Builders of packaging and assembly machines need an electric valve to drive double-acting air cylinders. It sits beside the cylinder, sometimes on a moving carriage. When a valve fails, a fitter must replace it with one hand key, without undoing a tube or wire.

The product is a five-port, two-position solenoid air valve on a plug-in base. At rest P feeds B and A exhausts; with current P feeds A and B exhausts. Losing current or air must return it to rest. A lamp shows that the coil is live, and the fitter must be able to shift the valve by hand without current. The base should later be offered with ports underneath, from the same tooling.

The maker is a medium-sized pneumatics firm with machining, grinding, moulding, presses, winding, coating and assembly. Regular suppliers cover castings, forgings, extrusions, sheet metal, rubber, springs, electronics and catalogue parts.

| Item | Target or limit |
|---|---|
| Volume | 50,000 a year |
| Works cost, with fittings | at most €25 |
| Air | 0.1 to 1.0 MPa, proof 1.5 MPa; dry, filtered to 5 µm |
| Surroundings | -5 to 60 °C |
| Flow | Cv at least 0.5 |
| Internal leakage at 1.0 MPa | at most 5 L/min |
| Supply | 24 V DC ±10%, at most 100 mA, continuous |
| Life | 50 million cycles, up to 200 a minute |
| Shock at rest | 10 g without shifting |
| Hand shifting | at most 15 N at any working pressure |
| Length, height (without tube fittings, silencers, cable gland) | 140 mm, 85 mm |
| Mass with fittings | at most 0.8 kg |
| P, A, B; exhausts | 1/4 NPT; 1/8 NPT |
| Cable entry | G1/2 |
| Machine bolts | two M5 with 9 mm washers, 51.5 mm apart lengthwise and 35 mm across |

**Design reasoning**

**What 100 mA can move**

The valve must shift at 0.1 MPa and return without air, so a spring has to bring it back. A spring that overcomes friction reliably needs a few newtons. I choose 3.7 N at rest and 5.6 N at the end of a 3.5 mm stroke.

A coil acting directly would have to supply 5.6 N over 3.5 mm. At 24 V and 310 ohms this coil draws 77 mA, or 1.9 W cold. I estimate that it pulls 1.8 N when hot at 21.6 V, and only over a short gap. So the coil works a small three-way pilot with 0.35 mm of lift, and air does the shifting.

A 12 mm piston gives 113 mm² × 0.1 MPa = 11.3 N, twice the highest spring force. A 9 mm piston would give 6.4 N and leave 0.8 N for seal friction.

**A seal for 50 million cycles without oil**

Rubber rings on a moving spool seal tightly, but they rub across the ports on every stroke. The brief allows some leakage, so I use a metal spool whose lapped gap is the seal. Both spool and sleeve are hardened 440C with 6 µm play on the 8 mm diameter.

Running the spool directly in an aluminium body would save the sleeve. But aluminium expands about 12 µm/m·K more than this steel. From 20 to 60 °C the bore would gain 8 mm × 12e-6 × 40 = 3.8 µm. Leakage rises with the cube of the gap, so it would be over four times as high. The sleeve therefore floats in the body on six O-rings, which also part the five galleries and keep screw distortion off the bore.

**Opening enough without joining supply to exhaust**

Each gallery feeds six 3.2 mm windows. The centre land is 3.5 mm long, so in mid-stroke it overlaps the windows by 0.15 mm at each edge, and one way shuts before the next opens. At either end of the stroke half of each controlling window is open: 6 × 4.0 = 24 mm². The annulus round the 4 mm waist has 38 mm², so the windows govern. With the bends before and after them I estimate Cv 0.6.

**Fitting the coil into 140 by 85 mm**

The base is 30 mm high and the body 32 mm. Pilot and coil stood on top would add 39 mm and reach 101 mm. They go on the end of the body instead.

The wiring room could follow the coil, but the valve is 110 mm long over its screw heads, and a 38.5 mm junction cover beyond it makes 148 mm. So the junction cover lies under the overhanging coil. The housings stand 0.3 mm clear of the base, so that only the body bears on it.

**Changing the valve with one key**

All tubes and the cable end in the base. Three M3 socket screws hold the valve; their heads are reached through holes in the lamp cover. A two-pin plug makes the circuit as the valve goes down. Its nose enters a window in the base about 3 mm before the pins reach their sockets.

The galleries are 4 mm wide at 7 mm pitch, which leaves 3 mm of metal between them, too little for two separate O-ring grooves. One moulded lattice gasket serves all five galleries and the plug, and neighbours share a 1 mm web.

At proof pressure P and one outlet push with 2 × 105 mm² × 1.5 MPa = 315 N. The most loaded of the three screws takes about half. At 0.6 N·m each screw clamps with about 1,000 N.

**Two castings, and where the money goes**

At 50,000 a year, milling base and body from bar would pay for metal and time that coring avoids. Both are die-cast, then machined at joint faces, seats, bores, grooves and threads, with their pores sealed. Draft on the cored pockets follows from that; stock on the joint faces isn't in the model yet.

Zinc casts more finely. But the outer blocks of the two pieces total 153 cm³: 0.41 kg in aluminium, 1.0 kg in zinc. Zinc would have to lose nearly half its volume to leave room for the rest, so both are aluminium A380.

The cost aim also keeps hard steel to two small pieces. End cover and pilot body are moulded acetal. Coil case and pilot cap are glass-filled PA6; lamp cover and junction cover are glass-filled PBT.

The underside of the base keeps solid bosses, with dimples at the places for bottom ports P, A and B, and blind cored holes for the exhausts. The same casting can then be drilled from below.

**A pilot that stays shut and a coil that stays dry**

The plunger carries a rubber tip at each end. A 1.2 N spring holds one tip on the 0.6 mm supply orifice, where 1.0 MPa, acting out to the middle of the seat's narrow rim, pushes back with about 0.45 N. With current, the plunger moves to the fixed core and the other tip shuts the exhaust.

The core is welded into a stainless guide tube, which holds the pressure, so the moulded coil holds none. The air tries to lift the tube's flange with 154 mm² × 1.5 MPa = 231 N at proof. Two M3 × 50 screws through cap, case and pilot body resist it. At 0.3 N·m they clamp with about 500 N each. The acetal and PA6 under them creep beside a hot coil, so the clamp that remains must be worked out and tested.

A yoke stamped from 1.5 mm steel closes the magnetic circuit. Core and plunger are turned from 430 stainless, the tube from non-magnetic 304.

For hand shifting, a button with a cone wedges the plunger off its seat. An O-ring seals the button, and two cross pins keep it in. At 1.0 MPa air on the 2.6 mm stem pushes back with 5.3 N and the pressed spring with 4.8 N. Friction and the wedge take about 4 N more, so the finger needs 14 N. A 3.5 mm bore with a 6.5 N spring would need 20 N, 5 N too much.

The spring must also lift the button when there is no air, or the valve would shift as soon as the air came back. It still gives 3.8 N at the top of the travel, against about 2.6 N of friction in the O-ring. The ring sits in the pilot body under a pressed-in brass bush. In a groove on so thin a stem it would need a 1.0 mm bore, and would have to stretch to 2.6 times that to go on.

**Soft ends to the stroke**

A urethane cushion in the end cover stops the spool; another, in the piston's crown, meets the cylinder floor on the return. At high pressure the piston's face lands on the body after squeezing the end cushion by 0.2 mm of its 1.5 mm, so the cushion is never crushed.

**Bought parts**

Screws, O-rings, piston lip seal, breathers, push-in fittings, silencers, gland, sockets and bead chain are catalogue items. The junction cover's screws are captive, and the chain keeps the opened cover with the base.

**Order of assembly**

1. Pin and wind the bobbin, add the yoke and mould the case over them, then solder two leads to the pins. Weld core to tube.
2. Press in the breathers. Push the sleeve with its O-rings and matched spool into the body.
3. Add return spring, cushion, gasket and end cover.
4. Add the pilot body with piston and override, then plunger, tube, coil and cap. Tighten the two long screws.
5. Fit plug and lamp board, solder the pins, connect the coil's leads and close the lamp cover.
6. Screw the terminal board into the base. Press the lattice gasket into the body's grooves and screw the valve down.
7. Test leakage, shifting, lamp and insulation. Fit junction cover, gland, chain, fittings and silencers.

**Check against the brief**

| Target | Verdict |
|---|---|
| Volume | Not shown: cast, moulded, stamped and turned pieces suit it, but cycle times and tool lives must be worked out |
| Cost €25 | Not costed; served by die casting, resin housings and only two hardened pieces. Pieces, bought parts and assembly must be added up before release |
| 0.1 MPa shift | 11.3 N against 5.6 N; friction to be tested |
| 1.5 MPa proof | To be tested |
| -5 to 60 °C | Spool and sleeve expand together; hot coil to be tested |
| Cv 0.5 | Estimated 0.6; to be tested |
| Leakage 5 L/min | Laminar flow past two 1.9 mm overlaps gives 1.2 L/min centred, 3 L/min with the spool to one side; to be tested |
| 100 mA | The coil draws 77 mA at 24 V and 20 °C, but about 94 mA at 26.4 V and -5 °C. That leaves under 6 mA for the lamp and the coil's tolerance, both to be worked out; total with the lamp to be tested |
| Life and rate | To be tested |
| Shock 10 g | Spring less air is 0.75 N on a 4.7 g plunger, about 16 g; to be tested |
| Hand force 15 N | Estimated 14 N at 1.0 MPa: air 5.3 N, spring 4.8 N, friction and wedge about 4 N. Only 1 N is left, so the ring's friction under pressure must be worked out; to be tested, with the button's return without air |
| Length, height | Met: 91 + 32.4 = 123.4 mm of 140, 30 + 32 + 12.5 = 74.5 mm of 85 |
| Mass 0.8 kg | To be weighed; the castings are under 0.41 kg, fittings, silencers and gland 0.09 kg |
| Ports, cable entry, bolts | Met: P, A, B 1/4 NPT, exhausts 1/8 NPT; G1/2; bolts 28 + 23.5 = 51.5 mm by 2 × 17.5 = 35 mm, notches 9.6 mm for 9 mm washers |
| One-key change, return to rest, lamp | Provided; the return ends on 3.7 N of spring, its friction to be tested |
| Ports underneath | Bosses provided; the passages from them to the risers aren't in the model yet |

Weak spots, the first still open:

- Metal under the P, A and B threads falls to 10 - 6.86 - 1.3 = 1.8 mm at the tips of the dimples, so fittings must be held to 12 N·m. The wall's stress at that torque must be worked out, and the dimples made shallower if it is too high.
- Spool and sleeve can only be replaced as a pair.
- The bolt notches are 9.6 mm wide and take 9 mm washers, not 10 mm ones.

design.py (build123d, millimetres) builds the pieces and their assembly, and ends with product, the parts list, where each made piece names the folder of its shop programs. Its other words: bodies: what moves as one, the first standing still; joins: how the copies of a body hold; joints: a tree, each at 0 in the pose drawn; after: joints that move first; holds_by: the pair that keeps a setting, or hand, or load; stops: copies that meet at the end of a range; followers: pushed along until they touch; springs: their two ends; cables: drawn only; order: each copy with the way it comes from, and how far; show: about six seconds of the product at work; stands: false if it is held, hung or bolted down; mounted: what a wall, door or bench holds; along: threaded on before the wire is fixed; part_of: the larger machine; in_place: wound, tied or threaded where it sits; yearly: how many are made in a year; spec: the ratings, loads, sizes and flows of such a product; harnesses: wires and cables with their ends, holds and runs, cut to length. Part 1 of 2:

FILE: design.py
"""5/2 pilot-operated solenoid valve with a metal-seal spool, on a plug-in base."""
from collections import namedtuple
from math import cos, radians, sin, tan

from build123d import *


# Sizes are in the valve's frame: x along the spool from port P, y toward ports A and B, z up from the base's underside.
Thread = namedtuple("Thread", "d pitch core")
M3 = Thread(3, 0.5, 2.5)
NPT_8 = Thread(10.29, 0.941, 8.6)  # 1/8-27 NPT, ASME B1.20.1, taper 1:16
NPT_4 = Thread(13.72, 1.411, 11.1)  # 1/4-18 NPT, ASME B1.20.1, taper 1:16
G_2 = Thread(20.96, 1.814, 19)  # G1/2, ISO 228: parallel, sealed on its face
M3_CLEAR, M3_CLOSE, WASHER_T, DRILL_POINT = 3.4, 3.2, 1, 140
DRAFT, CAST_DRAFT = 0.5, 2
GASKET_T, GASKET_SEAT = 1.5, 1.2  # squeezed by a fifth

# Base
BASE_X0, BASE_X1, BASE_W, BASE_H = -52.5, 28.5, 45, 30
PORT_Z, OUTLET_X, EXHAUST_X, EXHAUST_Z = 10, 10.5, 15.5, 20.5
BOLTS, BOLT_D, BOLT_SEAT_Z, BOLT_NOTCH = [(-28, -17.5), (23.5, 17.5)], 5.5, 24, 9.6  # for M5 socket screws on small washers, ISO 7092
RIM, POCKET_X0, POCKET_DEPTH, WELL_DEPTH = 1.5, -40, 4, 22
BOTTOM_Y, BOSS_R, DIMPLE_D = 12.7, 10.6, 10.5
BOTTOM_PORTS = [(0, -BOTTOM_Y), (-OUTLET_X, BOTTOM_Y), (OUTLET_X, BOTTOM_Y)]
BOTTOM_EXHAUSTS = [(-16, -15), (16, -15)]
EJECTOR_PADS, EJECTOR_R = [(-26.5, -9.2), (-12.2, 0), (16.8, 3.2)], 3.4
RIB_X0, RIB_R = -22.8, 3.2
RIVET_AT = (-39.5, -20)
WIRING_X1, WIRING_W, RISER = -20, 20, (11, 4.2)
PLUG_PITCH, PLUG_WINDOW_W, PLUG_WINDOW_DEPTH, PLUG_LEAD_IN = 9.6, 4, 5, 0.5

# Body
BODY_X0, BODY_X1, VALVE_W, VALVE_H = -30, 25, 25, 32
MID_Z, TOP_Z = BASE_H + VALVE_H / 2, BASE_H + VALVE_H
SCREW_Y, SCREW_RISE, CORNER_NOTCH = 9, 12.5, 7.5
MOUNT_SCREWS, MOUNT_SEAT = [(-16.5, SCREW_Y), (-2.5, -SCREW_Y), (11.5, SCREW_Y)], 27.5
COVER_SCREWS = [(-9.5, SCREW_Y), (14.5, -SCREW_Y)]
END_SCREWS = [(a * SCREW_Y, b * SCREW_RISE) for a in (-1, 1) for b in (-1, 1)]
PILOT_SCREWS = [END_SCREWS[0], END_SCREWS[3]]
SPOOL_Z, PILOT_Z = 39.5, 50.5
SPOOL_AT, PILOT_AT = (0, SPOOL_Z - MID_Z), (0, PILOT_Z - MID_Z)
PITCH, GALLERY_W, GALLERY_L, GALLERY_H = 7, 4, 12, 17
GALLERIES = [k * PITCH for k in range(-2, 3)]  # EA, A, P, B, EB
BYPASSES = [-1.5, 1.5, 1.5, 1.5, -1.5]  # each gallery runs on past one side of the sleeve to feed the upper windows
SLEEVE_RINGS = [(k + 0.5) * PITCH for k in range(-3, 3)]
DUCT_AT, DUCT_D = (-8.1, 12), 4.4  # the coil leads' way
BAY_FLOOR, BAY_RIB = 19, 24
WEB_W, WEB_GROOVE, NUB_D, PLUG_RING_W = 1, 1.5, 1.7, 9  # the base gasket and its grooves
GASKET_RINGS = [((SLEEVE_RINGS[0] - PLUG_RING_W / 2, 0), PLUG_PITCH, PLUG_RING_W),  # middle, straight length, width
                *[((x, bypass / 2), GALLERY_L + abs(bypass) - GALLERY_W, PITCH) for x, bypass in zip(GALLERIES, BYPASSES)]]
BREATHER_X, BREATHER_D, BREATHER_T = -27.2, 3, 1.5

# Main stage
BORE_D, SLEEVE_D, SLEEVE_L, SLEEVE_FLOAT = 11.5, 11.4, 39, 0.2
RELIEF_D, RELIEF_W, RELIEF_RAMP = 12.3, 3.4, 0.7  # at each gallery: wider than the O-rings, and ramped at 30 degrees
RING_ROOT, RING_GROOVE, WINDOW_ROOT, WINDOW_GROOVE = 10, 1.4, 10, 3.6
WINDOW_D, WINDOWS, LAP = 3.2, 6, 0.15  # in mid-stroke each land overlaps its windows, so one way shuts before the next opens
SLEEVE_BORE, SPOOL_PLAY, STROKE = 8, 0.006, 3.5  # each spool is lapped to its honed sleeve
SPOOL_D, SPOOL_L, SPOOL_NOSE_D, SPOOL_NOSE = SLEEVE_BORE - SPOOL_PLAY, 37, 6, 2
WAIST_D, WAIST = 4, (WINDOW_D / 2 + LAP, 2 * PITCH - WINDOW_D / 2 - LAP)
EDGE = 0.3
PISTON_BORE, PISTON_DEPTH, PISTON_D, PISTON_RIM, STEM_D = 12, 8.5, 11.7, 1, 3.5
CUP_ROOT, CUP_GROOVE, CUP_L = 8, 2.3, 2
CUSHION_D, CUSHION_T, CUSHION_SEAT = 4, 1.5, 1
SPOOL_X = -STROKE / 2
PISTON_X = BODY_X0 - PISTON_DEPTH + CUSHION_T - CUSHION_SEAT
PISTON_L = SPOOL_X - SPOOL_L / 2 - PISTON_X
END_STOP_X = SPOOL_X + SPOOL_L / 2 + SPOOL_NOSE + STROKE
RETURN_X0, RETURN_X1 = SPOOL_X + SPOOL_L / 2, 28

# Housings on the body
END_L, END_SEAT = 7, 4
HOUSING_GAP = 0.3  # over the base, so that the body alone bears on it
END_VENT_AT = (0, SPOOL_AT[1] - 3.7)
PILOT_L, COIL_L, CAP_L, CAP_SEAT = 11, 28, 8, 5
COIL_X1 = BODY_X0 - PILOT_L
COIL_X0 = COIL_X1 - COIL_L
BUTTON_X, BUTTON_BOSS = BODY_X0 - PILOT_L / 2, (10, 9, 2.5)
LAMP_X0, LAMP_X1, LAMP_H, LAMP_WALL, LAMP_SEAT, LAMP_PAD = -25.5, 20.5, 12.5, 1.5, 8.5, 8.1
LENS_X, LENS = -19.5, (5.5, 8)
JUNCTION_L, JUNCTION_SEAT, JUNCTION_WALL = 38.5, 32.5, 2.5
JUNCTION_SCREWS = [(-19.3, 11.8), (19.3, -11.8)]
JUNCTION_SCREW_L, CAPTIVE_NECK_D, CAPTIVE_THREAD = 40, 2.2, 3  # a short thread in the cover keeps each necked screw

# Pilot stage
# The spring gives 1.2 N, 10 bar puts 0.45 N on the supply seat, and the hot coil pulls 1.8 N at 21.6 V.
# The override has no stop of its own: its cone pushes the plunger on until that meets the core.
BUTTON_D, BUTTON_L, BUTTON_HEAD, BUTTON_STEM, BUTTON_TIP, BUTTON_NECK, WEDGE = 6, 11.2, 1, 2.6, 2, 1.2, 30
BUTTON_TRAVEL, BUTTON_RESERVE = 1, 0.5
BUTTON_Z = TOP_Z + BUTTON_BOSS[2] - BUTTON_L
BUTTON_RING_AT, BUTTON_RING, BUTTON_BORE, BUTTON_ROOM, BUTTON_DIMPLE = 2.3, (2.5, 1), 2.7, 4.3, 0.7
KEEPER_D, KEEPER_L, KEEPERS, KEEPER_AT = 1, 10, (-1.15, 1.15), 5
KEEPER_GROOVE = KEEPER_D + BUTTON_TRAVEL + BUTTON_RESERVE
LIFT, SUPPLY_ORIFICE, EXHAUST_ORIFICE, SEAT_LAND, SEAT_BITE, VENT_D = 0.35, 0.6, 0.7, 0.15, 0.1, 1.5
PLUNGER_D, PLUNGER_L, PLUNGER_NOSE_D, FLANGE_D, FLANGE_T = 7, 17, 6, 9, 0.8
NOSE_X, NOSE_FACE_D = BUTTON_X - BUTTON_TIP / 2 + LIFT, 2 * (BUTTON_Z - BUTTON_TRAVEL - PILOT_Z)
FLUTE_W, FLUTE_DEPTH = 2, 0.4
TIP_D, TIP_T, TIP_SINK = 2.5, 1, 0.2
PLUNGER_X, SEAT_X = NOSE_X - PLUNGER_L, NOSE_X - TIP_SINK - SEAT_BITE
CORE_X, CORE_SPIGOT_D, CORE_SPIGOT, CORE_SEAT = COIL_X0 + 0.3, 7.05, 3, TIP_SINK + SEAT_BITE
CORE_L = PLUNGER_X - LIFT - CORE_X
TUBE_D, TUBE_BORE, TUBE_FLANGE_D, TUBE_FLANGE_T, BELL_BORE, BELL_DEPTH, BELL_WALL = 8, 7.1, 15.8, 0.8, 9.1, 4.4, 0.5
TUBE_X = COIL_X1 + TUBE_FLANGE_T
TUBE_L = TUBE_X - CORE_X - CORE_L + CORE_SPIGOT
YOKE_T, YOKE_W, YOKE_L, YOKE_DROP, YOKE_BEND, YOKE_EYE = 1.5, 15, 19.7, 10.8, 1, 8.2
BOBBIN_L, BOBBIN_MOUTH, BOBBIN_TUBE, BOBBIN_D, CHEEK = 19.5, 8.55, 10.1, 19.6, 0.8
YOKE_X = COIL_X0 + 0.9 + YOKE_T
BOBBIN_X = YOKE_X + YOKE_L - BOBBIN_L
PIN_D, COIL_PIN_L, COIL_PIN_X, PIN_GRIP = 1, 12, -51, 2
EAR_R, EAR_ANGLE, PIN_ANGLES = 11.1, 137, (130, 144)
COIL_PINS = [(EAR_R * cos(radians(a)), EAR_R * sin(radians(a))) for a in PIN_ANGLES]
PILOT_RING, PILOT_RING_SEAT = (12, 1), 0.75
LUGS, LUG_L, LUG_W = [(-9.7, -5.5), (9.7, -5.5)], 4.8, 2.4

# Springs
Spring = namedtuple("Spring", "wire outer active_coils free_length fitted_length")
RETURN_SPRING = Spring(0.6, 7.6, 6, 18, RETURN_X1 - RETURN_X0)
PLUNGER_SPRING = Spring(0.45, 8.5, 2.5, 7.9, 3.5)
BUTTON_SPRING = Spring(0.45, 5.7, 2.5, 8, 4.2)
FLANGE_X = TUBE_X - BELL_DEPTH + PLUNGER_SPRING.fitted_length

# Circuit
VOLTS, COIL_OHMS, COIL_TURNS, COIL_WIRE = 24, 310, 4300, 0.12
BOARD_T, PLUG_X, PLUG_PINS, LEAD_X = 1.6, -23, (-PLUG_PITCH / 2, PLUG_PITCH / 2), -9
PLUG_PIN_Z, PLUG_PIN_L, PLUG_W, PLUG_NOSE, PLUG_HEAD, PLUG_SLEEVE_D = 18.5, 45, 3.6, 7, 3, 3
LAMP_BOARD_Z, LAMP_BOARD_SCREW = TOP_Z - BOARD_T, (6, 0)
LAMP_BOARD = [(-24.6, 6.3), (-21.3, 6.3), (-19.2, 4.2), (10, 4.2)]  # half of the outline
TERMINAL_Z, TERMINAL_X, LUG_SEAT_X = 14, BASE_X0 - 4.5, BASE_X0 - 0.2
TERMINAL_SCREWS = [(TERMINAL_X, -14), (TERMINAL_X, 14)]
TERMINAL_BOARD = [(-4, 18), (4, 18), (4, 9), (6, 7), (36.5, 7)]  # half of the outline, from the screws
SOCKET_D, SOCKET_H, SOCKET_TAIL = 2.4, 7, 1.2

# Accessories: thread in the port, thread outside, hexagon across flats and its height, neck and its height, collar and its height, tube
Fitting = namedtuple("Fitting", "engaged exposed flats hex_h neck neck_h collar collar_h tube")
SUPPLY = Fitting(6, 8, 16, 8, 14, 2.5, 14, 2.4, 9.53)  # 3/8 in tube
OUTLET = Fitting(8, 2, 14.3, 5.5, 11.5, 3, 13.5, 1.5, 6.35)  # 1/4 in tube
COLLAR_GAP, SILENCER_IN = 1, 6
GLAND_IN, GLAND_THREAD, GLAND_FLATS, GLAND_H, CABLE_D = 8, 11.5, 25, 27.5, 6
BEAD_D, BEAD_PITCH, CLIP_T, CLIP_REACH, CLIP_LOOP = 2.4, 3.1, 0.6, 5.8, 4.4

UP = (Align.CENTER, Align.CENTER, Align.MIN)
CUT = Mode.SUBTRACT

# A drilled hole: mouth, the way the mouth faces, drill, depth of the full diameter, and its thread if it is tapped
Drilling = namedtuple("Drilling", "name at out d depth thread tapped point", defaults=(None, 0, DRILL_POINT))


def tapped(name, at, out, thread, length):
    return Drilling(name, at, out, thread.core, length + round(2 * thread.pitch), thread, length)


BASE_HOLES = [
    *[tapped("valve screws", (x, y, BASE_H), (0, 0, 1), M3, 8.5) for x, y in MOUNT_SCREWS],
    *[tapped("board screws", (x, y, TERMINAL_Z), (0, 0, 1), M3, 6) for x, y in TERMINAL_SCREWS],
    Drilling("chain rivet", (*RIVET_AT, BASE_H), (0, 0, 1), 2, 5.5),
    *[Drilling("mounting holes", (x, y, 0), (0, 0, -1), BOLT_D, BOLT_SEAT_Z + 1) for x, y in BOLTS],
    tapped("port P", (0, -BASE_W / 2, PORT_Z), (0, -1, 0), NPT_4, 12),
    Drilling("supply passage", (0, -BASE_W / 2, PORT_Z), (0, -1, 0), 7.5, 27),
    *[tapped("ports EA and EB", (x, -BASE_W / 2, EXHAUST_Z), (0, -1, 0), NPT_8, 8.5) for x in (-EXHAUST_X, EXHAUST_X)],
    *[Drilling("exhaust passages", (x, -BASE_W / 2, EXHAUST_Z), (0, -1, 0), 6.5, 25) for x in (-EXHAUST_X, EXHAUST_X)],
    *[tapped("ports A and B", (x, BASE_W / 2, PORT_Z), (0, 1, 0), NPT_4, 12) for x in (-OUTLET_X, OUTLET_X)],
    *[Drilling("outlet passages", (x, BASE_W / 2, PORT_Z), (0, 1, 0), NPT_8.core, 26.5) for x in (-OUTLET_X, OUTLET_X)],
    *[tapped("junction screws", (BASE_X0, y, BASE_H / 2 + z), (-1, 0, 0), M3, 8.5) for y, z in JUNCTION_SCREWS],
]
BODY_HOLES = [
    *[Drilling("valve screws", (x, y, MOUNT_SEAT), (0, 0, 1), M3_CLOSE, MOUNT_SEAT + 0.5) for x, y in MOUNT_SCREWS],
    *[tapped("lamp cover screws", (x, y, VALVE_H), (0, 0, 1), M3, 6.5) for x, y in COVER_SCREWS],
    tapped("board screw", (*LAMP_BOARD_SCREW, VALVE_H - BOARD_T), (0, 0, 1), M3, 5.5),
    *[Drilling("plug sleeves", (PLUG_X, y, PLUG_HEAD), (0, 0, -1), PLUG_SLEEVE_D + 0.3, BAY_RIB - PLUG_HEAD + 1) for y in PLUG_PINS],
    Drilling("pilot feed", (0, 0, GALLERY_H), (0, 0, -1), 2.5, PILOT_Z - BASE_H - GALLERY_H + 0.5),
    Drilling("pilot passage", (BODY_X0, 0, PILOT_Z - BASE_H), (-1, 0, 0), 2.6, -BODY_X0),
    *[tapped("pilot screws", (BODY_X0, y, VALVE_H / 2 + z), (-1, 0, 0), M3, 6.5) for y, z in PILOT_SCREWS],
    Drilling("stem guide", (BODY_X0, 0, SPOOL_Z - BASE_H), (-1, 0, 0), STEM_D + 0.5, 10),
    Drilling("piston vent", (BODY_X0, 4.5, SPOOL_Z - BASE_H), (-1, 0, 0), VENT_D, BREATHER_X - BODY_X0),
    Drilling("breather seat", (BREATHER_X, VALVE_W / 2 + 0.2, SPOOL_Z - BASE_H), (0, 1, 0), BREATHER_D, BREATHER_T + 0.2, point=180),
    Drilling("vent of the piston's back and the spool's end", (BREATHER_X, VALVE_W / 2, SPOOL_Z - BASE_H), (0, 1, 0), 2, VALVE_W / 2 - 1),
    Drilling("lead duct", (BODY_X0, DUCT_AT[0], VALVE_H / 2 + DUCT_AT[1]), (-1, 0, 0), DUCT_D, 6.5),
    *[tapped("end cover screws", (BODY_X1, y, VALVE_H / 2 + z), (1, 0, 0), M3, 6.8) for y, z in END_SCREWS],
    Drilling("spool clearance", (BODY_X1, 0, SPOOL_Z - BASE_H), (1, 0, 0), 8.5, BODY_X1 - SPOOL_X + SPOOL_L / 2 + 0.35, point=180),
]
PILOT_HOLES = [
    *[Drilling("keeper pins", (y, BUTTON_Z + KEEPER_AT - MID_Z, 0), (0, 0, 1), KEEPER_D, KEEPER_L, point=118) for y in KEEPERS],
    Drilling("seat of the guide tube", (*PILOT_AT, -PILOT_L), (0, 0, -1), TUBE_FLANGE_D + 0.2, TUBE_FLANGE_T, point=180),
    Drilling("seat of the O-ring", (*PILOT_AT, -PILOT_L), (0, 0, -1), PILOT_RING[0] + 2 * PILOT_RING[1], TUBE_FLANGE_T + PILOT_RING_SEAT, point=180),
    Drilling("face of the supply seat", (*PILOT_AT, -PILOT_L), (0, 0, -1), 3, SEAT_X - COIL_X1, point=180),
    Drilling("supply orifice", (*PILOT_AT, SEAT_X - BODY_X0), (0, 0, -1), SUPPLY_ORIFICE, 1.6, point=118),
]
JUNCTION_HOLES = [
    tapped("cable entry", (0, 0, -JUNCTION_L), (0, 0, -1), G_2, GLAND_THREAD),
    *[tapped("captive screws", (*at, -JUNCTION_SEAT), (0, 0, -1), M3, CAPTIVE_THREAD + 1.5) for at in JUNCTION_SCREWS],
]
CORE_VENT = Drilling("vent bore", (0, 0, 0), (0, 0, -1), VENT_D, CORE_L - 1.5)
SLEEVE_LEAD_IN = Drilling("lead-in for the O-rings", (BODY_X1, 0, SPOOL_Z - BASE_H), (1, 0, 0), RELIEF_D, 0.1, point=60)
SLEEVE_SEAT = Drilling("sleeve bore", (BODY_X1, 0, SPOOL_Z - BASE_H), (1, 0, 0), BORE_D, BODY_X1 + SLEEVE_L / 2, point=180)


def turned(*profile):
    """A solid of revolution about z, from (radius, z) corners."""
    with BuildPart() as solid:
        with BuildSketch(Plane.XZ):
            Polygon(*profile, align=None)
        revolve(axis=Axis.Z)
    return solid.part


def tube(outer, inner, z0, z1):
    return turned((inner / 2, z0), (outer / 2, z0), (outer / 2, z1), (inner / 2, z1))


def drilled(hole):
    r = hole.d / 2
    mouth = [(r, -hole.tapped), (hole.thread.d / 2, -hole.tapped), (hole.thread.d / 2, 0)] if hole.thread else [(r, 0)]
    return Plane(hole.at, z_dir=hole.out) * turned((0, 0), (0, -hole.depth - r * tan(radians(90 - hole.point / 2))), (r, -hole.depth), *mouth)


def span(x0, x1, y0, y1, mode=Mode.ADD):
    """A rectangle between its edges, in the open sketch."""
    with Locations(((x0 + x1) / 2, (y0 + y1) / 2)):
        Rectangle(abs(x1 - x0), abs(y1 - y0), mode=mode)


def corner_notches(screws, inset):
    """The corners round screw heads; inset runs from a screw's axis to the notch's walls."""
    with BuildSketch() as notches:
        with Locations(*[(x + x / abs(x) * 5, y + y / abs(y) * 5) for x, y in screws]):
            RectangleRounded(2 * inset + 10, 2 * inset + 10, 1.5)
    return notches.sketch


def side_notches(screws, width):
    """U-shaped notches from screws out to the nearer side."""
    with BuildSketch() as notches:
        with Locations(*[(x, 1.5 * y) for x, y in screws]):
            SlotCenterToCenter(SCREW_Y, width, rotation=90)
    return notches.sketch


def junction_mouth(grow=0):
    with BuildSketch() as mouth:
        Rectangle(BASE_W - 2 * (JUNCTION_WALL - grow), BASE_H - 2 * (JUNCTION_WALL - grow))
        add(corner_notches(JUNCTION_SCREWS, 4.8 - grow), mode=CUT)
        fillet([v for v in mouth.vertices() if min(BASE_W / 2 - abs(v.X), BASE_H / 2 - abs(v.Y)) < 3], 1 + grow / 2)
    return mouth.sketch


def end_gasket_outline(grow=0):
    with BuildSketch() as outline:
        with Locations(SPOOL_AT):
            Circle(8 + grow)
        with Locations(PILOT_AT):
            Circle(3.4 + grow)
    return outline.sketch


def housing_outline(radius, inset=0):
    with BuildSketch() as outline:
        with Locations((0, HOUSING_GAP / 2)):
            RectangleRounded(VALVE_W - 2 * inset, VALVE_H - HOUSING_GAP - 2 * inset, radius)
    return outline.sketch


def gasket_web(width):
    """A ring round each gallery and one round the plug; neighbours share a side."""
    with BuildSketch() as web:
        for grow, mode in ((width, Mode.ADD), (-width, CUT)):
            for at, length, across in GASKET_RINGS:
                with Locations(at):
                    SlotCenterToCenter(length, across + grow, rotation=90, mode=mode)
    return web.sketch


def galleries():
    with BuildSketch() as slots:
        for x, bypass in zip(GALLERIES, BYPASSES):
            with Locations((x, bypass / 2)):
                SlotOverall(GALLERY_L + abs(bypass), GALLERY_W, rotation=90)
    return slots.sketch


def plug_outline(width):
    with BuildSketch() as outline:
        SlotCenterToCenter(PLUG_PITCH, width, rotation=90)
    return outline.sketch


def underside_pocket():
    """What the rim and the bosses of the bottom-ported version leave of the underside."""
    side = BASE_W / 2 - RIM
    with BuildSketch() as pocket:
        span(POCKET_X0, BASE_X1 - RIM, -side, side)
        span(BOLTS[0][0], BASE_X1, -BASE_W, -16, CUT)
        span(BOLTS[0][0], 0, -BASE_W, -10, CUT)
        span(-OUTLET_X - BOSS_R, BASE_X1, BOTTOM_Y, BASE_W, CUT)
        span(-OUTLET_X, OUTLET_X, 8.5, BASE_W, CUT)
        for places, r in ((BOTTOM_PORTS, BOSS_R), (BOTTOM_EXHAUSTS, 8), (BOLTS[:1], 4.5), (EJECTOR_PADS, EJECTOR_R)):
            with Locations(*places):
                Circle(r, mode=CUT)
        offset(amount=-0.8)
        offset(amount=0.8)
    return pocket.sketch


def base_casting():
    side, end = BASE_W / 2, Plane.YZ.offset(BASE_X0).shift_origin((BASE_X0, 0, BASE_H / 2))
    with BuildPart() as base:
        with BuildSketch(Plane.XZ):
            Polygon((BASE_X0, 0), (BASE_X1, 0), (BASE_X1 - 0.5, BASE_H), (BASE_X0, BASE_H), align=None)
        extrude(amount=side, both=True)
        with BuildSketch():
            add(underside_pocket())
        pocket = extrude(amount=POCKET_DEPTH, taper=CAST_DRAFT, mode=CUT)
        with BuildSketch(Plane.XY.offset(POCKET_DEPTH)):  # deep wells beside the wiring room and at the far end
            add(pocket.faces().sort_by(Axis.Z)[-1].moved(Pos(Z=-POCKET_DEPTH)))
            span(BASE_X0, 21, -BOTTOM_Y, BOTTOM_Y, CUT)
            span(0, BASE_X1, -RIB_R, RIB_R, CUT)
            offset(amount=-1)
            offset(amount=0.9)
        extrude(amount=WELL_DEPTH - POCKET_DEPTH, taper=CAST_DRAFT, mode=CUT)
        with BuildSketch():  # sunk panel under the wiring room
            span(BASE_X0 + RIM, POCKET_X0 + 2, RIM - side, side - RIM)
        extrude(amount=0.4, mode=CUT)
        with BuildPart(Plane((RIB_X0, 0, POCKET_DEPTH + 0.3), (0, 0, 1), (1, 0, 0))) as rib:  # lengthwise rib
            Cylinder(RIB_R, BASE_X1 - 1 - RIB_X0, align=UP)
            fillet(rib.edges().sort_by(Axis.X)[0], RIB_R - 0.2)
        with Locations(*BOTTOM_PORTS):
            add(turned((0, 0), (DIMPLE_D / 2, 0), (DIMPLE_D / 2 - 0.2, 0.5), (1.3, 0.5), (0, 1.3)), mode=CUT)
        with Locations(*BOTTOM_EXHAUSTS):
            add(turned((0, 0), (5, 0), (4.3, 0.7), (3.8, 12.5), (0, 12.5)), mode=CUT)
        with Locations(*EJECTOR_PADS, (0, 18.8), (24.8, -19.1), (-44, -17, 0.4), (-44, 17, 0.4)):  # ejector marks
            Cylinder(3, 0.15, align=UP, mode=CUT)
        for z, places, size in ((0, [(-22, -20), (9.5, -20)], (4.4, 3)), (0, [(-5.8, -19.8), (-16.2, 20), (16.2, 20)], (3, 3)),
                                (BASE_H, [(-EXHAUST_X, -17.5), (EXHAUST_X, -17.5)], (7, 5)), (BASE_H, [(0, -17.5)], (4.5, 5))):
            with Locations(*[(x, y, z) for x, y in places]):  # fields of the port letters
                Box(*size, 0.6, mode=CUT)
        with BuildSketch(Plane.XZ.offset(side)):
            with Locations((0, 22.5)):
                RectangleRounded(11, 6.5, 1)
        extrude(amount=-1.5, taper=3, mode=CUT)
        with BuildSketch(Plane.XY.offset(BOLT_SEAT_Z)):  # seats of the mounting bolts
            with Locations((BOLTS[0][0], BOLTS[0][1] - BOLT_NOTCH / 2)):
                RectangleRounded(BOLT_NOTCH, 2 * BOLT_NOTCH, 1.5)
            add(corner_notches(BOLTS[1:], BOLT_NOTCH / 2))
        extrude(amount=BASE_H - BOLT_SEAT_Z, taper=-CAST_DRAFT, mode=CUT)
        for x, floor in zip(GALLERIES, (EXHAUST_Z - 1, *[PORT_Z + 1] * 3, EXHAUST_Z - 1)):  # risers from the ports
            with BuildSketch(Plane.XY.offset(BASE_H)):
                with Locations((x, 0)):
                    SlotOverall(*RISER, rotation=90)
            extrude(amount=floor - BASE_H, taper=1.5, mode=CUT)
        with BuildSketch(Plane.XY.offset(BASE_H)):  # cored beside the gasket
            for x, y, length in ((-7.3, -11.2, 5.4), (4.6, -11.2, 10), (23, 0, 4)):
                with Locations((x, y)):
                    SlotOverall(length, 3)
        extrude(amount=-11, taper=1.5, mode=CUT)
        with BuildSketch(end):  # wiring room
            add(junction_mouth())
        extrude(amount=POCKET_X0 - 2 - BASE_X0, taper=CAST_DRAFT, mode=CUT)
        with BuildSketch(end):
            with Locations((0, 1.5)):
                RectangleRounded(WIRING_W, WIRING_W, 2)
        extrude(amount=WIRING_X1 - BASE_X0, taper=1.5, mode=CUT)
        with BuildSketch(Plane.YZ.offset(WIRING_X1)):  # ledge under the board, between the sockets
            span(-1.5, 1.5, 6, TERMINAL_Z)
        extrude(amount=-1.4)
        with BuildSketch(Plane.YZ.offset(TERMINAL_X - 3.5)):  # lugs of the terminal board
            with Locations(*[(y, TERMINAL_Z - 2) for _, y in TERMINAL_SCREWS]):
                RectangleRounded(7, 4.6, 0.8)
        extrude(amount=POCKET_X0 - 1 - TERMINAL_X + 3.5, taper=-1)
        with BuildSketch(Plane.XZ.offset(-side)):  # cored out over ports A and B
            with Locations((-2, 23.5)):
                RectangleRounded(36, 7, 2)
            with Locations((0, 19.5)):
                SlotOverall(12, 4, rotation=90)
            with Locations((0, 4.5)):
                Circle(2)
        extrude(amount=9.5, taper=3, mode=CUT)
    return base.part


def make_base():
    with BuildPart() as base:
        add(base_casting())
        with BuildSketch(Plane.XY.offset(TERMINAL_Z)):  # milled seats of the terminal board
            span(TERMINAL_X - 5, LUG_SEAT_X, -BASE_W / 2, BASE_W / 2)
        extrude(amount=2, mode=CUT)
        with BuildSketch(Plane.XY.offset(BASE_H)):  # window for the plug
            with Locations((PLUG_X, 0)):
                add(plug_outline(PLUG_WINDOW_W))
        extrude(amount=-PLUG_WINDOW_DEPTH, mode=CUT)
        chamfer(base.edges(Select.LAST).group_by(Axis.Z)[-1], PLUG_LEAD_IN)
        for hole in BASE_HOLES:
            add(drilled(hole), mode=CUT)
    return base.part


def body_casting():
    with BuildPart() as body:
        with BuildSketch():
            span(BODY_X0, BODY_X1, -VALVE_W / 2, VALVE_W / 2)
        extrude(amount=VALVE_H)
        draft(body.faces().filter_by(Axis.Y), Plane.XY.offset(VALVE_H / 2), 0.7)
        extrude(galleries(), GALLERY_H, taper=1.5, mode=CUT)
        extrude(Pos(PLUG_X, 0) * plug_outline(PLUG_WINDOW_W), PLUG_HEAD, taper=CAST_DRAFT, mode=CUT)
        with BuildSketch(Plane.XY.offset(VALVE_H)):  # bay of the lamp board
            span(LAMP_X0 + 0.5, LAMP_X1 - 1.5, -10.7, 10.7)
            span(BODY_X0, COVER_SCREWS[0][0], 6.7, VALVE_W, CUT)
            span(MOUNT_SCREWS[2][0], BODY_X1, 6, VALVE_W, CUT)
            span(COVER_SCREWS[1][0], BODY_X1, -VALVE_W, -6, CUT)
            add(side_notches(MOUNT_SCREWS, 9), mode=CUT)
            add(side_notches(COVER_SCREWS, 6), mode=CUT)
            offset(amount=-1)
            offset(amount=1)
        extrude(amount=BAY_FLOOR - VALVE_H, taper=CAST_DRAFT, mode=CUT)
        with BuildSketch(Plane.XY.offset(BAY_FLOOR)):  # rib over the pilot passage
            span(BODY_X0 + 1, BODY_X1 - 1, -3.2, 3.2)
            span(BODY_X0 + 1, PLUG_X + 3.2, -8, 7)
            for x, y in MOUNT_SCREWS:
                span(x - 3.5, x + 3.5, 0, y)
            span(PLUG_X, MOUNT_SCREWS[0][0], 0, 7)
        extrude(amount=BAY_RIB - BAY_FLOOR, taper=CAST_DRAFT)
        with BuildSketch(Plane.XY.offset(BAY_FLOOR)):  # posts under the board
            with Locations(LAMP_BOARD_SCREW):
                Circle(3.6)
            with Locations((LENS_X + 1, 0)):
                Circle(1.8)
        extrude(amount=VALVE_H - BOARD_T - BAY_FLOOR, taper=CAST_DRAFT)
        with BuildSketch(Plane.XY.offset(MOUNT_SEAT)):
            add(side_notches(MOUNT_SCREWS, 6.4))
        extrude(amount=VALVE_H - MOUNT_SEAT, taper=-CAST_DRAFT, mode=CUT)
        with BuildSketch(Plane.YZ.offset(BODY_X1)):  # cored under the end cover
            with Locations((-8, 20), (8, 20)):
                RectangleRounded(5, 6.5, 1.5)
        extrude(amount=-4, taper=3, mode=CUT)
        with Locations((BODY_X0 + 2.2, 0, VALVE_H), (BODY_X1 - 2.2, 0, VALVE_H)):  # fields of the end letters
            Box(2.6, 6, 0.4, mode=CUT)
    return body.part


def make_body():
    flat, foot = RELIEF_W / 2, RELIEF_W / 2 + 2 * RELIEF_RAMP
    with BuildPart() as body:
        add(body_casting())
        extrude(gasket_web(WEB_GROOVE), GASKET_SEAT, mode=CUT)
        with Locations(*[along(x, SPOOL_Z - BASE_H) for x in GALLERIES]):
            add(turned((0, -foot), (BORE_D - RELIEF_D / 2, -foot), (RELIEF_D / 2, -flat), (RELIEF_D / 2, flat), (BORE_D - RELIEF_D / 2, foot), (0, foot)), mode=CUT)
        for hole in (SLEEVE_SEAT, SLEEVE_LEAD_IN, *BODY_HOLES):
            add(drilled(hole), mode=CUT)
    return body.part


def make_sleeve():
    with BuildPart() as sleeve:
        Cylinder(SLEEVE_D / 2, SLEEVE_L)
        chamfer(sleeve.edges().filter_by(GeomType.CIRCLE), EDGE)
        Hole(SLEEVE_BORE / 2)
        for places, root, width in ((SLEEVE_RINGS, RING_ROOT, RING_GROOVE), (GALLERIES, WINDOW_ROOT, WINDOW_GROOVE)):
            add([tube(BORE_D, root, z - width / 2, z + width / 2) for z in places], mode=CUT)
        with Locations(*[(0, 0, z) for z in GALLERIES]):
            with PolarLocations(WINDOW_D, WINDOWS):
                Cylinder(WINDOW_D / 2, SLEEVE_D / 2, rotation=(0, 90, 0), align=UP, mode=CUT)
    return sleeve.part


def make_spool():
    with BuildPart() as spool:
        Cylinder(SPOOL_D / 2, SPOOL_L)
        Cylinder(SPOOL_NOSE_D / 2, SPOOL_L / 2 + SPOOL_NOSE, align=UP)
        chamfer(spool.edges().sort_by(Axis.Z)[-1], EDGE)
        add([tube(BORE_D, WAIST_D, side * WAIST[0], side * WAIST[1]) for side in (-1, 1)], mode=CUT)
    return spool.part


def make_piston():
    head = 2 * PISTON_RIM + CUP_GROOVE
    with BuildPart() as piston:
        Cylinder(PISTON_D / 2, head, align=UP)
        chamfer(piston.edges().sort_by(Axis.Z)[0], EDGE)
        add(tube(PISTON_BORE, CUP_ROOT, PISTON_RIM, head - PISTON_RIM), mode=CUT)
        Cylinder(STEM_D / 2, PISTON_L, align=UP)
        Cylinder(CUSHION_D / 2, CUSHION_SEAT, align=UP, mode=CUT)
    return piston.part


def make_piston_seal():
    root, bore = CUP_ROOT / 2, PISTON_BORE / 2
    return turned((root - 0.1, 0), (root + 0.6, 0), (root + 1, 1), (bore - 0.4, 0), (bore + 0.2, 0), (bore + 0.2, 0.3), (bore - 0.1, CUP_L), (root, CUP_L))


def make_cushion():
    return tube(CUSHION_D + 0.4, 0, 0, CUSHION_T)


def make_seal_tip():
    return tube(TIP_D, 0, -TIP_T, 0)


def make_spring(spring):
    return tube(spring.outer, spring.outer - 2 * spring.wire, 0, spring.fitted_length)


def make_end_cover():
    spigot, floor, post = SLEEVE_L / 2 + SLEEVE_FLOAT - BODY_X1, RETURN_X1 - BODY_X1, END_STOP_X + CUSHION_T - CUSHION_SEAT - BODY_X1
    with BuildPart() as cover:
        with BuildSketch():
            add(housing_outline(0.6))
        extrude(amount=END_L, taper=2)
        with BuildSketch(Plane.XY.offset(END_SEAT)):
            add(corner_notches(END_SCREWS, CORNER_NOTCH + SCREW_Y - VALVE_W / 2))
        extrude(amount=END_L - END_SEAT, taper=-2, mode=CUT)
        extrude(end_gasket_outline(0.1), GASKET_SEAT, mode=CUT)
        with BuildSketch(Plane.XY.offset(END_L)):  # cored from the end
            Rectangle(VALVE_W - 4, VALVE_H - 2 * CORNER_NOTCH - 4)
            with Locations((0, VALVE_H / 4 - 1)):
                Rectangle(VALVE_W - 2 * CORNER_NOTCH - 4, VALVE_H / 2 - 2)
            fillet(vertices(), 1)
        extrude(amount=-2.5, taper=2, mode=CUT)
        with Locations(SPOOL_AT):  # spigot on the sleeve, spring room and cushion post
            add(turned((0, spigot), (BORE_D / 2 - 0.2, spigot), (BORE_D / 2 - 0.1, GASKET_SEAT), (0, GASKET_SEAT)))
            add(turned((0, spigot), (4.45, spigot), (4.35, floor), (3.1, floor), (3, post), (CUSHION_D / 2, post), (CUSHION_D / 2, post + CUSHION_SEAT), (0, post + CUSHION_SEAT)), mode=CUT)
            add(turned((0, 0), (1.1, 0), (1.2, END_L), (0, END_L)), mode=CUT)
        with Locations(END_VENT_AT):  # vent of the spring room and seat of its breather
            add(turned((0, floor), (0.5, floor), (1, END_L - BREATHER_T), (BREATHER_D / 2, END_L - BREATHER_T), (BREATHER_D / 2, END_L), (0, END_L)), mode=CUT)
        with Locations(*END_SCREWS):
            Hole(M3_CLEAR / 2)
    return cover.part


def make_end_gasket():
    with BuildPart() as gasket:
        with BuildSketch():
            add(end_gasket_outline())
            with Locations(SPOOL_AT):
                Circle(PISTON_BORE / 2 + 0.4, mode=CUT)
            with Locations(PILOT_AT):
                Circle(1.8, mode=CUT)
        extrude(amount=GASKET_T)
    return gasket.part


def make_base_gasket():
    with BuildPart() as gasket:
        with BuildSketch():
            add(gasket_web(WEB_W))
            with Locations(*[(x, 0) for x in SLEEVE_RINGS]):  # nubs that keep it in its grooves
                Circle(NUB_D / 2)
        extrude(amount=GASKET_T)
    return gasket.part


def make_breather():
    return tube(BREATHER_D + 0.1, 0, -BREATHER_T, 0)


def button_bore(stock=0):
    """The override's bore in the pilot body: one step seats the O-ring, the next the spring, and a cone between them leads the ring in."""
    floor, seat = BUTTON_RING_AT - RING_GROOVE / 2 + stock, BUTTON_L - BUTTON_HEAD - BUTTON_SPRING.fitted_length
    stem, room, head = BUTTON_BORE / 2 - stock, BUTTON_ROOM / 2 - stock, BUTTON_D / 2 + 0.1
    bore = turned((0, -BUTTON_TRAVEL - BUTTON_RESERVE), (stem, -BUTTON_TRAVEL - BUTTON_RESERVE), (stem, floor), (room, floor),
                  (room, seat - 0.4), (BUTTON_ROOM / 2 + 0.2, seat), (head - 0.05, seat), (head, BUTTON_L), (0, BUTTON_L))
    return Plane((0, BUTTON_Z - MID_Z, BUTTON_X - BODY_X0), z_dir=(0, 1, 0)) * bore


def piston_bore(stock=0):
    """The cylinder, with a lead-in for the lip seal."""
    r, mouth = PISTON_BORE / 2 - stock, PISTON_BORE / 2 + 0.35
    return Pos(SPOOL_AT) * turned((0, -PISTON_DEPTH), (r, -PISTON_DEPTH), (r, -GASKET_SEAT - (mouth - r) / tan(radians(25))), (mouth, -GASKET_SEAT), (0, -GASKET_SEAT))


def pilot_moulding():
    stock, floor, face = 0.15, -5.2, -PILOT_L
    seat, recess = SEAT_X - BODY_X0 - stock, face + TUBE_FLANGE_T + PILOT_RING_SEAT - stock
    with BuildPart() as pilot:
        with BuildSketch():
            add(housing_outline(0.6))
        extrude(amount=-PILOT_L, taper=DRAFT)
        with BuildSketch(Plane((0, VALVE_H / 2 + BUTTON_BOSS[2], BUTTON_X - BODY_X0), (1, 0, 0), (0, -1, 0))):
            RectangleRounded(*BUTTON_BOSS[:2], 0.4)
        extrude(amount=BUTTON_BOSS[2] + 0.5, taper=-2)
        extrude(end_gasket_outline(0.1), -GASKET_SEAT, mode=CUT)
        with BuildSketch():  # cored beside the override and the piston
            with Locations((7.9, 5.2)):
                RectangleRounded(6, 8, 1.5)
            with Locations((-7.9, 7.9)):
                RectangleRounded(6, 13.4, 1.5)
            with Locations((-10, -4.2), (10, -4.2)):
                SlotOverall(8.4, 2, rotation=90)
            with Locations((5.15, 12.5)):
                SlotOverall(4.2, 1.6, rotation=90)
            with Locations((9.1, -12.7)):
                Circle(1.8)
        extrude(amount=-8, taper=DRAFT, mode=CUT)
        with BuildSketch(Plane.XY.offset(face)):  # lugs that centre the coil case
            with Locations(*LUGS):
                SlotOverall(LUG_L, LUG_W, rotation=90)
        extrude(amount=-1.5, taper=3)
        with Locations(PILOT_AT):  # plunger room round the supply seat, and the way to it from the body
            add(turned((0, face), (6.8, face), (6.8, recess), (3.35, recess), (3.3, floor), (1.2, floor), (SUPPLY_ORIFICE / 2 + SEAT_LAND, seat + stock),
                       (SUPPLY_ORIFICE / 2 + SEAT_LAND, seat), (0, seat)), mode=CUT)
            add(turned((0, 0), (0, -4.9), (0.45, -4.9), (0.8, 0)), mode=CUT)
            with Locations((0, -5.2, face)):  # feed of the piston
                Cylinder(0.7, PILOT_L - PISTON_DEPTH, align=UP, mode=CUT)
        add([button_bore(stock), piston_bore(stock)], mode=CUT)
        with Locations(*PILOT_SCREWS):
            add(turned((0, face), (M3_CLEAR / 2 + 0.1, face), (M3_CLEAR / 2, 0), (0, 0)), mode=CUT)
        with Locations(DUCT_AT):
            Hole(DUCT_D / 2)
    return pilot.part


def make_pilot_body():
    with BuildPart() as pilot:
        add(pilot_moulding())
        for cut in (button_bore(), piston_bore(), *[drilled(hole) for hole in PILOT_HOLES]):
            add(cut, mode=CUT)
    return pilot.part


def make_button():
    tip, stem = BUTTON_TIP / 2, BUTTON_STEM / 2
    with BuildPart() as button:
        add(turned((0, 0), (tip, 0), (stem, (stem - tip) / tan(radians(WEDGE))), (stem, BUTTON_L), (0, BUTTON_L)))  # its cone wedges the plunger off the seat
        with Locations((0, 0, BUTTON_L - BUTTON_HEAD)):
            Cylinder(BUTTON_D / 2, BUTTON_HEAD, align=UP)
        chamfer(button.edges().sort_by(Axis.Z)[-1], EDGE)
        add(turned((0, BUTTON_L - BUTTON_DIMPLE), (1.2, BUTTON_L), (0, BUTTON_L)), mode=CUT)
        add(tube(BUTTON_D, BUTTON_NECK, KEEPER_AT - KEEPER_D / 2, KEEPER_AT - KEEPER_D / 2 + KEEPER_GROOVE), mode=CUT)
    return button.part


def make_button_bush():
    """Holds the O-ring down in the pilot body, under the keeper pins."""
    return tube(BUTTON_ROOM + 0.02, BUTTON_BORE, 0, KEEPER_AT - KEEPER_D / 2 - BUTTON_RING_AT - RING_GROOVE / 2)


def make_plunger():
    flange, nose, face = FLANGE_X - PLUNGER_X, PLUNGER_NOSE_D / 2, NOSE_FACE_D / 2
    with BuildPart() as plunger:
        add(turned((0, 0), (nose, 0), (nose, PLUNGER_L - (nose - face) * tan(radians(WEDGE))), (face, PLUNGER_L), (0, PLUNGER_L)))  # bevelled to the override's cone
        Cylinder(PLUNGER_D / 2, flange, align=UP)
        with Locations((0, 0, flange)):  # seats the spring and guides the nose
            Cylinder(FLANGE_D / 2, FLANGE_T, align=UP)
        with Locations((0, 0, 0), (0, 0, PLUNGER_L)):
            Cylinder(TIP_D / 2, 2 * (TIP_T + TIP_SINK), mode=CUT)
        with BuildSketch(Plane.XZ.offset(PLUNGER_D / 2 - FLUTE_DEPTH)):  # flute for the pilot exhaust
            Rectangle(FLUTE_W, 2 * PLUNGER_L)
        extrude(amount=FLANGE_D, mode=CUT)
    return plunger.part


def make_core():
    seat = EXHAUST_ORIFICE / 2 + SEAT_LAND
    with BuildPart() as core:
        Cylinder(TUBE_D / 2, CORE_L - CORE_SPIGOT, align=UP)
        chamfer(core.edges().sort_by(Axis.Z)[0], EDGE)
        Cylinder(CORE_SPIGOT_D / 2, CORE_L, align=UP)
        with Locations((0, 0, CORE_L)):  # exhaust seat
            Cone(seat + CORE_SEAT, seat, CORE_SEAT, align=UP)
        Hole(EXHAUST_ORIFICE / 2)
        add(drilled(CORE_VENT), mode=CUT)
    return core.part


def make_guide_tube():
    """With the core welded on, it holds the pilot's pressure and sets the magnet's gap; the coil stays dry."""
    with BuildPart() as guide:
        Cylinder(TUBE_FLANGE_D / 2, TUBE_FLANGE_T, align=UP)
        Cylinder(BELL_BORE / 2 + BELL_WALL, BELL_DEPTH + BELL_WALL, align=UP)
        Cylinder(TUBE_D / 2, TUBE_L, align=UP)
        Hole(TUBE_BORE / 2)
        Cylinder(BELL_BORE / 2, BELL_DEPTH, align=UP, mode=CUT)
    return guide.part


def make_bobbin():
    with BuildPart() as bobbin:
        Cylinder(BOBBIN_TUBE / 2, BOBBIN_L, align=UP)
        Cylinder(BOBBIN_D / 2, CHEEK, align=UP)
        with BuildSketch(Plane.XY.offset(BOBBIN_L - CHEEK)):  # the cheek with the terminal ear
            Circle(BOBBIN_D / 2)
            with PolarLocations(EAR_R - 1, 1, EAR_ANGLE):
                RectangleRounded(5, 5.2, 1)
        extrude(amount=CHEEK)
        with BuildSketch(Plane.XY.offset(BOBBIN_L - CHEEK)):  # boss that the pins' knurls bite into
            with PolarLocations(EAR_R - 0.1, 1, EAR_ANGLE):
                RectangleRounded(2.8, 5, 1)
        extrude(amount=PIN_GRIP)
        with Locations(*COIL_PINS):
            Hole((PIN_D - 0.01) / 2)
        Cone(BOBBIN_MOUTH / 2, YOKE_EYE / 2, BOBBIN_L, align=UP, mode=CUT)
    return bobbin.part


def make_winding():
    with BuildPart() as winding:
        add(tube(BOBBIN_D, BOBBIN_TUBE, CHEEK, BOBBIN_L - CHEEK))
        with BuildSketch(Plane.XY.offset(COIL_PIN_X - BOBBIN_X)):  # its two ends, led out to the pins
            for angle in PIN_ANGLES:
                with PolarLocations(EAR_R - 0.8, 1, angle):
                    Rectangle(2.4, 0.5)
        extrude(amount=-0.5)
    return winding.part


def make_yoke():
    with BuildPart() as yoke:
        with BuildSketch(Plane.YZ):
            with Locations((0, YOKE_L / 2)):
                RectangleRounded(2 * (YOKE_DROP + YOKE_T), YOKE_L + 2 * YOKE_T, YOKE_BEND + YOKE_T)
                RectangleRounded(2 * YOKE_DROP, YOKE_L, YOKE_BEND, mode=CUT)
        extrude(amount=YOKE_W / 2, both=True)
        with BuildSketch(Plane.XY.offset(-YOKE_T)):
            with Locations((0, -YOKE_W)):
                SlotCenterToCenter(2 * YOKE_W, YOKE_W, rotation=90)
        extrude(amount=YOKE_L + 2 * YOKE_T, mode=Mode.INTERSECT)
        Hole(YOKE_EYE / 2)
    return yoke.part


def make_pin(d, length):
    with BuildPart() as pin:
        Cylinder(d / 2, length, align=UP)
        chamfer(pin.edges().filter_by(GeomType.CIRCLE), 0.15)
    return pin.part


def coil_insert():
    """The wound bobbin in its yoke, as it lies in the coil case."""
    with BuildPart() as insert:
        with Locations((*PILOT_AT, YOKE_X - COIL_X1)):
            add([make_yoke(), tube(BOBBIN_D, BOBBIN_MOUTH, 0, YOKE_L - BOBBIN_L)])  # the melt fills the bobbin's end play; drawn empty
        with Locations((*PILOT_AT, BOBBIN_X - COIL_X1)):
            add([make_bobbin(), make_winding()])
            with Locations(*[(x, y, COIL_PIN_X - BOBBIN_X) for x, y in COIL_PINS]):
                Cylinder(PIN_D / 2, COIL_PIN_L, align=UP)
    return insert.part


def make_coil_case():
    yoke = YOKE_X + YOKE_L - COIL_X1
    with BuildPart() as case:
        with BuildSketch():
            add(housing_outline(0.8))
        extrude(amount=-COIL_L, taper=DRAFT)
        with Locations((0, VALVE_H / 2, -COIL_L / 2)):  # field of the rating label
            Box(14, 0.9, 21, mode=CUT)
        with BuildSketch():
            with Locations(*PILOT_SCREWS):
                Circle(M3_CLEAR / 2 + 0.15)
        extrude(amount=-COIL_L, taper=DRAFT, mode=CUT)
        with BuildSketch():  # cored under the yoke
            with Locations((2.6, -11.6)):
                RectangleRounded(16, 5, 1.5)
            with Locations(*LUGS):
                SlotOverall(LUG_L + 0.2, LUG_W + 0.2, rotation=90)
        extrude(amount=2 - COIL_L, taper=DRAFT, mode=CUT)
        with Locations((-9.2, 12.7)):  # cored in the free corner
            add(turned((0, -COIL_L), (1.7, -COIL_L), (1.5, COIL_PIN_X - COIL_X1 - 2), (0, COIL_PIN_X - COIL_X1 - 2)), mode=CUT)
        add(coil_insert(), mode=CUT)
        with Locations(PILOT_AT):  # way of the guide tube
            add(turned((0, 0), (5.4, 0), (5.3, yoke), (4.7, yoke), (5, -COIL_L), (0, -COIL_L)), mode=CUT)
        with BuildSketch():  # barrier between the two soldered leads
            with Locations(PILOT_AT), PolarLocations(EAR_R, 1, EAR_ANGLE):
                Rectangle(3.4, 0.8)
        extrude(amount=COIL_PIN_X + COIL_PIN_L - COIL_X1)
    return case.part

def make_pilot_cap():
    with BuildPart() as cap:
        with BuildSketch():
            add(housing_outline(0.9, inset=0.25))
        extrude(amount=-CAP_L, taper=4)
        with BuildSketch(Plane.XY.offset(-CAP_SEAT)):
            add(corner_notches(PILOT_SCREWS, CORNER_NOTCH + SCREW_Y - VALVE_W / 2))
        extrude(amount=CAP_SEAT - CAP_L, taper=-2, mode=CUT)
        with BuildSketch():  # hollow
            Rectangle(VALVE_W - 4.5, VALVE_H - 4.5)
            add(corner_notches(PILOT_SCREWS, 3.4), mode=CUT)
            offset(amount=-1)
            offset(amount=1)
        extrude(amount=0.5 - CAP_SEAT, taper=4, mode=CUT)
        with Locations(PILOT_AT):  # boss behind the core, with the pilot exhaust through it
            add(turned((0, 0), (2.8, 0), (3, -CAP_SEAT), (0, -CAP_SEAT)))
            add(turned((0, 0), (1.2, 0), (1, -CAP_L), (0, -CAP_L)), mode=CUT)
        with Locations(*PILOT_SCREWS):
            Hole(M3_CLEAR / 2)
    return cap.part


def make_lamp_cover():
    middle, length, roof = (LAMP_X0 + LAMP_X1) / 2, LAMP_X1 - LAMP_X0, LAMP_H - LAMP_WALL
    with BuildPart() as hollow:
        with Locations((middle, 0)):
            Box(length - 2 * LAMP_WALL, VALVE_W - 0.4 - 2 * LAMP_WALL, roof, align=UP)
        draft(hollow.faces().filter_by(Axis.X), Plane.XY, 4.5)
        draft(hollow.faces().filter_by(Axis.Y), Plane.XY, 1)
        with BuildSketch():
            add(side_notches(MOUNT_SCREWS, 8.4))
            add(side_notches(COVER_SCREWS, 8.6))
            span(COVER_SCREWS[1][0], BODY_X1, -VALVE_W, 4.3 - SCREW_Y)
        extrude(amount=roof, taper=-1, mode=CUT)
    with BuildPart() as cover:
        with Locations((middle, 0)):
            Box(length, VALVE_W - 0.4, LAMP_H, align=UP)
        draft(cover.faces().filter_by(Axis.X), Plane.XY, 4.5)
        draft(cover.faces().filter_by(Axis.Y), Plane.XY, 1)
        fillet(cover.edges().filter_by(lambda edge: edge.center().Z > 1), 0.6)
        with BuildSketch():  # pads beside the valve screws
            with Locations(*MOUNT_SCREWS):
                RectangleRounded(7.6, LAMP_PAD, 0.8)
        extrude(amount=LAMP_H, taper=DRAFT)
        add(hollow.part, mode=CUT)
        with BuildSketch(Plane.XY.offset(LAMP_SEAT)):
            add(side_notches(COVER_SCREWS, 6.2))
        extrude(amount=LAMP_H - LAMP_SEAT, taper=-1, mode=CUT)
        with Locations(*MOUNT_SCREWS):
            Cone(3, 3.12, LAMP_H, align=UP, mode=CUT)
        with Locations(*COVER_SCREWS):
            Cone(M3_CLEAR / 2 - 0.1, M3_CLEAR / 2, LAMP_SEAT, align=UP, mode=CUT)
        with Locations((LENS_X, 0, LAMP_H)):
            Box(*LENS, 2 * LAMP_WALL, mode=CUT)
        with BuildSketch(Plane.XY.offset(LAMP_H)) as field:  # field of the name label
            Polygon((-21.5, -11), (9.5, -11), (9.5, 11), (-4.8, 11), (-4.8, 3), (-15, 3), (-15, -6), (-21.5, -6), align=None)
            fillet(field.vertices(), 0.8)
            add(side_notches(MOUNT_SCREWS, 8.4), mode=CUT)
        extrude(amount=-0.2, mode=CUT)
    return cover.part


def make_lens():
    with BuildPart() as lens:
        Box(LENS[0] - 0.2, LENS[1] - 0.2, LAMP_WALL, align=UP)
        with BuildSketch():  # flange under the roof
            RectangleRounded(LENS[0] + 1.2, LENS[1] + 1.2, 0.6)
        extrude(amount=-1)
        with BuildSketch(Plane.XY.offset(-1)):
            Rectangle(LENS[0] - 2.2, LENS[1] - 2.2)
        extrude(amount=1.3, taper=2, mode=CUT)
    return lens.part


def make_board(half_outline, holes):
    with BuildPart() as board:
        with BuildSketch():
            Polygon(*[(x, -y) for x, y in half_outline], *half_outline[::-1], align=None)
            for x, y, d in holes:
                with Locations((x, y)):
                    Circle(d / 2, mode=CUT)
        extrude(amount=BOARD_T)
    return board.part


def make_lamp_board():
    return make_board(LAMP_BOARD, [(*LAMP_BOARD_SCREW, 3.2), *[(PLUG_X, y, PIN_D + 0.2) for y in PLUG_PINS]])


def make_terminal_board():
    return make_board(TERMINAL_BOARD, [*[(0, y, 3.2) for _, y in TERMINAL_SCREWS], *[(PLUG_X - TERMINAL_X, y, SOCKET_TAIL + 0.2) for y in PLUG_PINS]])


def make_plug():
    with BuildPart() as plug:
        extrude(plug_outline(PLUG_W), -PLUG_NOSE, taper=1.5)  # nose that finds the base's window before the pins meet their sockets
        chamfer(plug.edges().group_by(Axis.Z)[0], PLUG_LEAD_IN)
        extrude(plug_outline(PLUG_W), PLUG_HEAD, taper=1.5)
        with Locations(*[(0, y) for y in PLUG_PINS]):  # sleeves that insulate the pins through the body
            Cone(PLUG_SLEEVE_D / 2, PLUG_SLEEVE_D / 2 - BAY_RIB * tan(radians(DRAFT)), BAY_RIB, align=UP)
            Hole(PIN_D / 2)
    return plug.part


def make_socket():
    with BuildPart() as socket:
        Cylinder(SOCKET_D / 2, SOCKET_H, align=UP)
        Cylinder(SOCKET_TAIL / 2, 5)
        with Locations((0, 0, SOCKET_H)):
            CounterSinkHole(PIN_D / 2, 1, SOCKET_H - 1.5)
    return socket.part
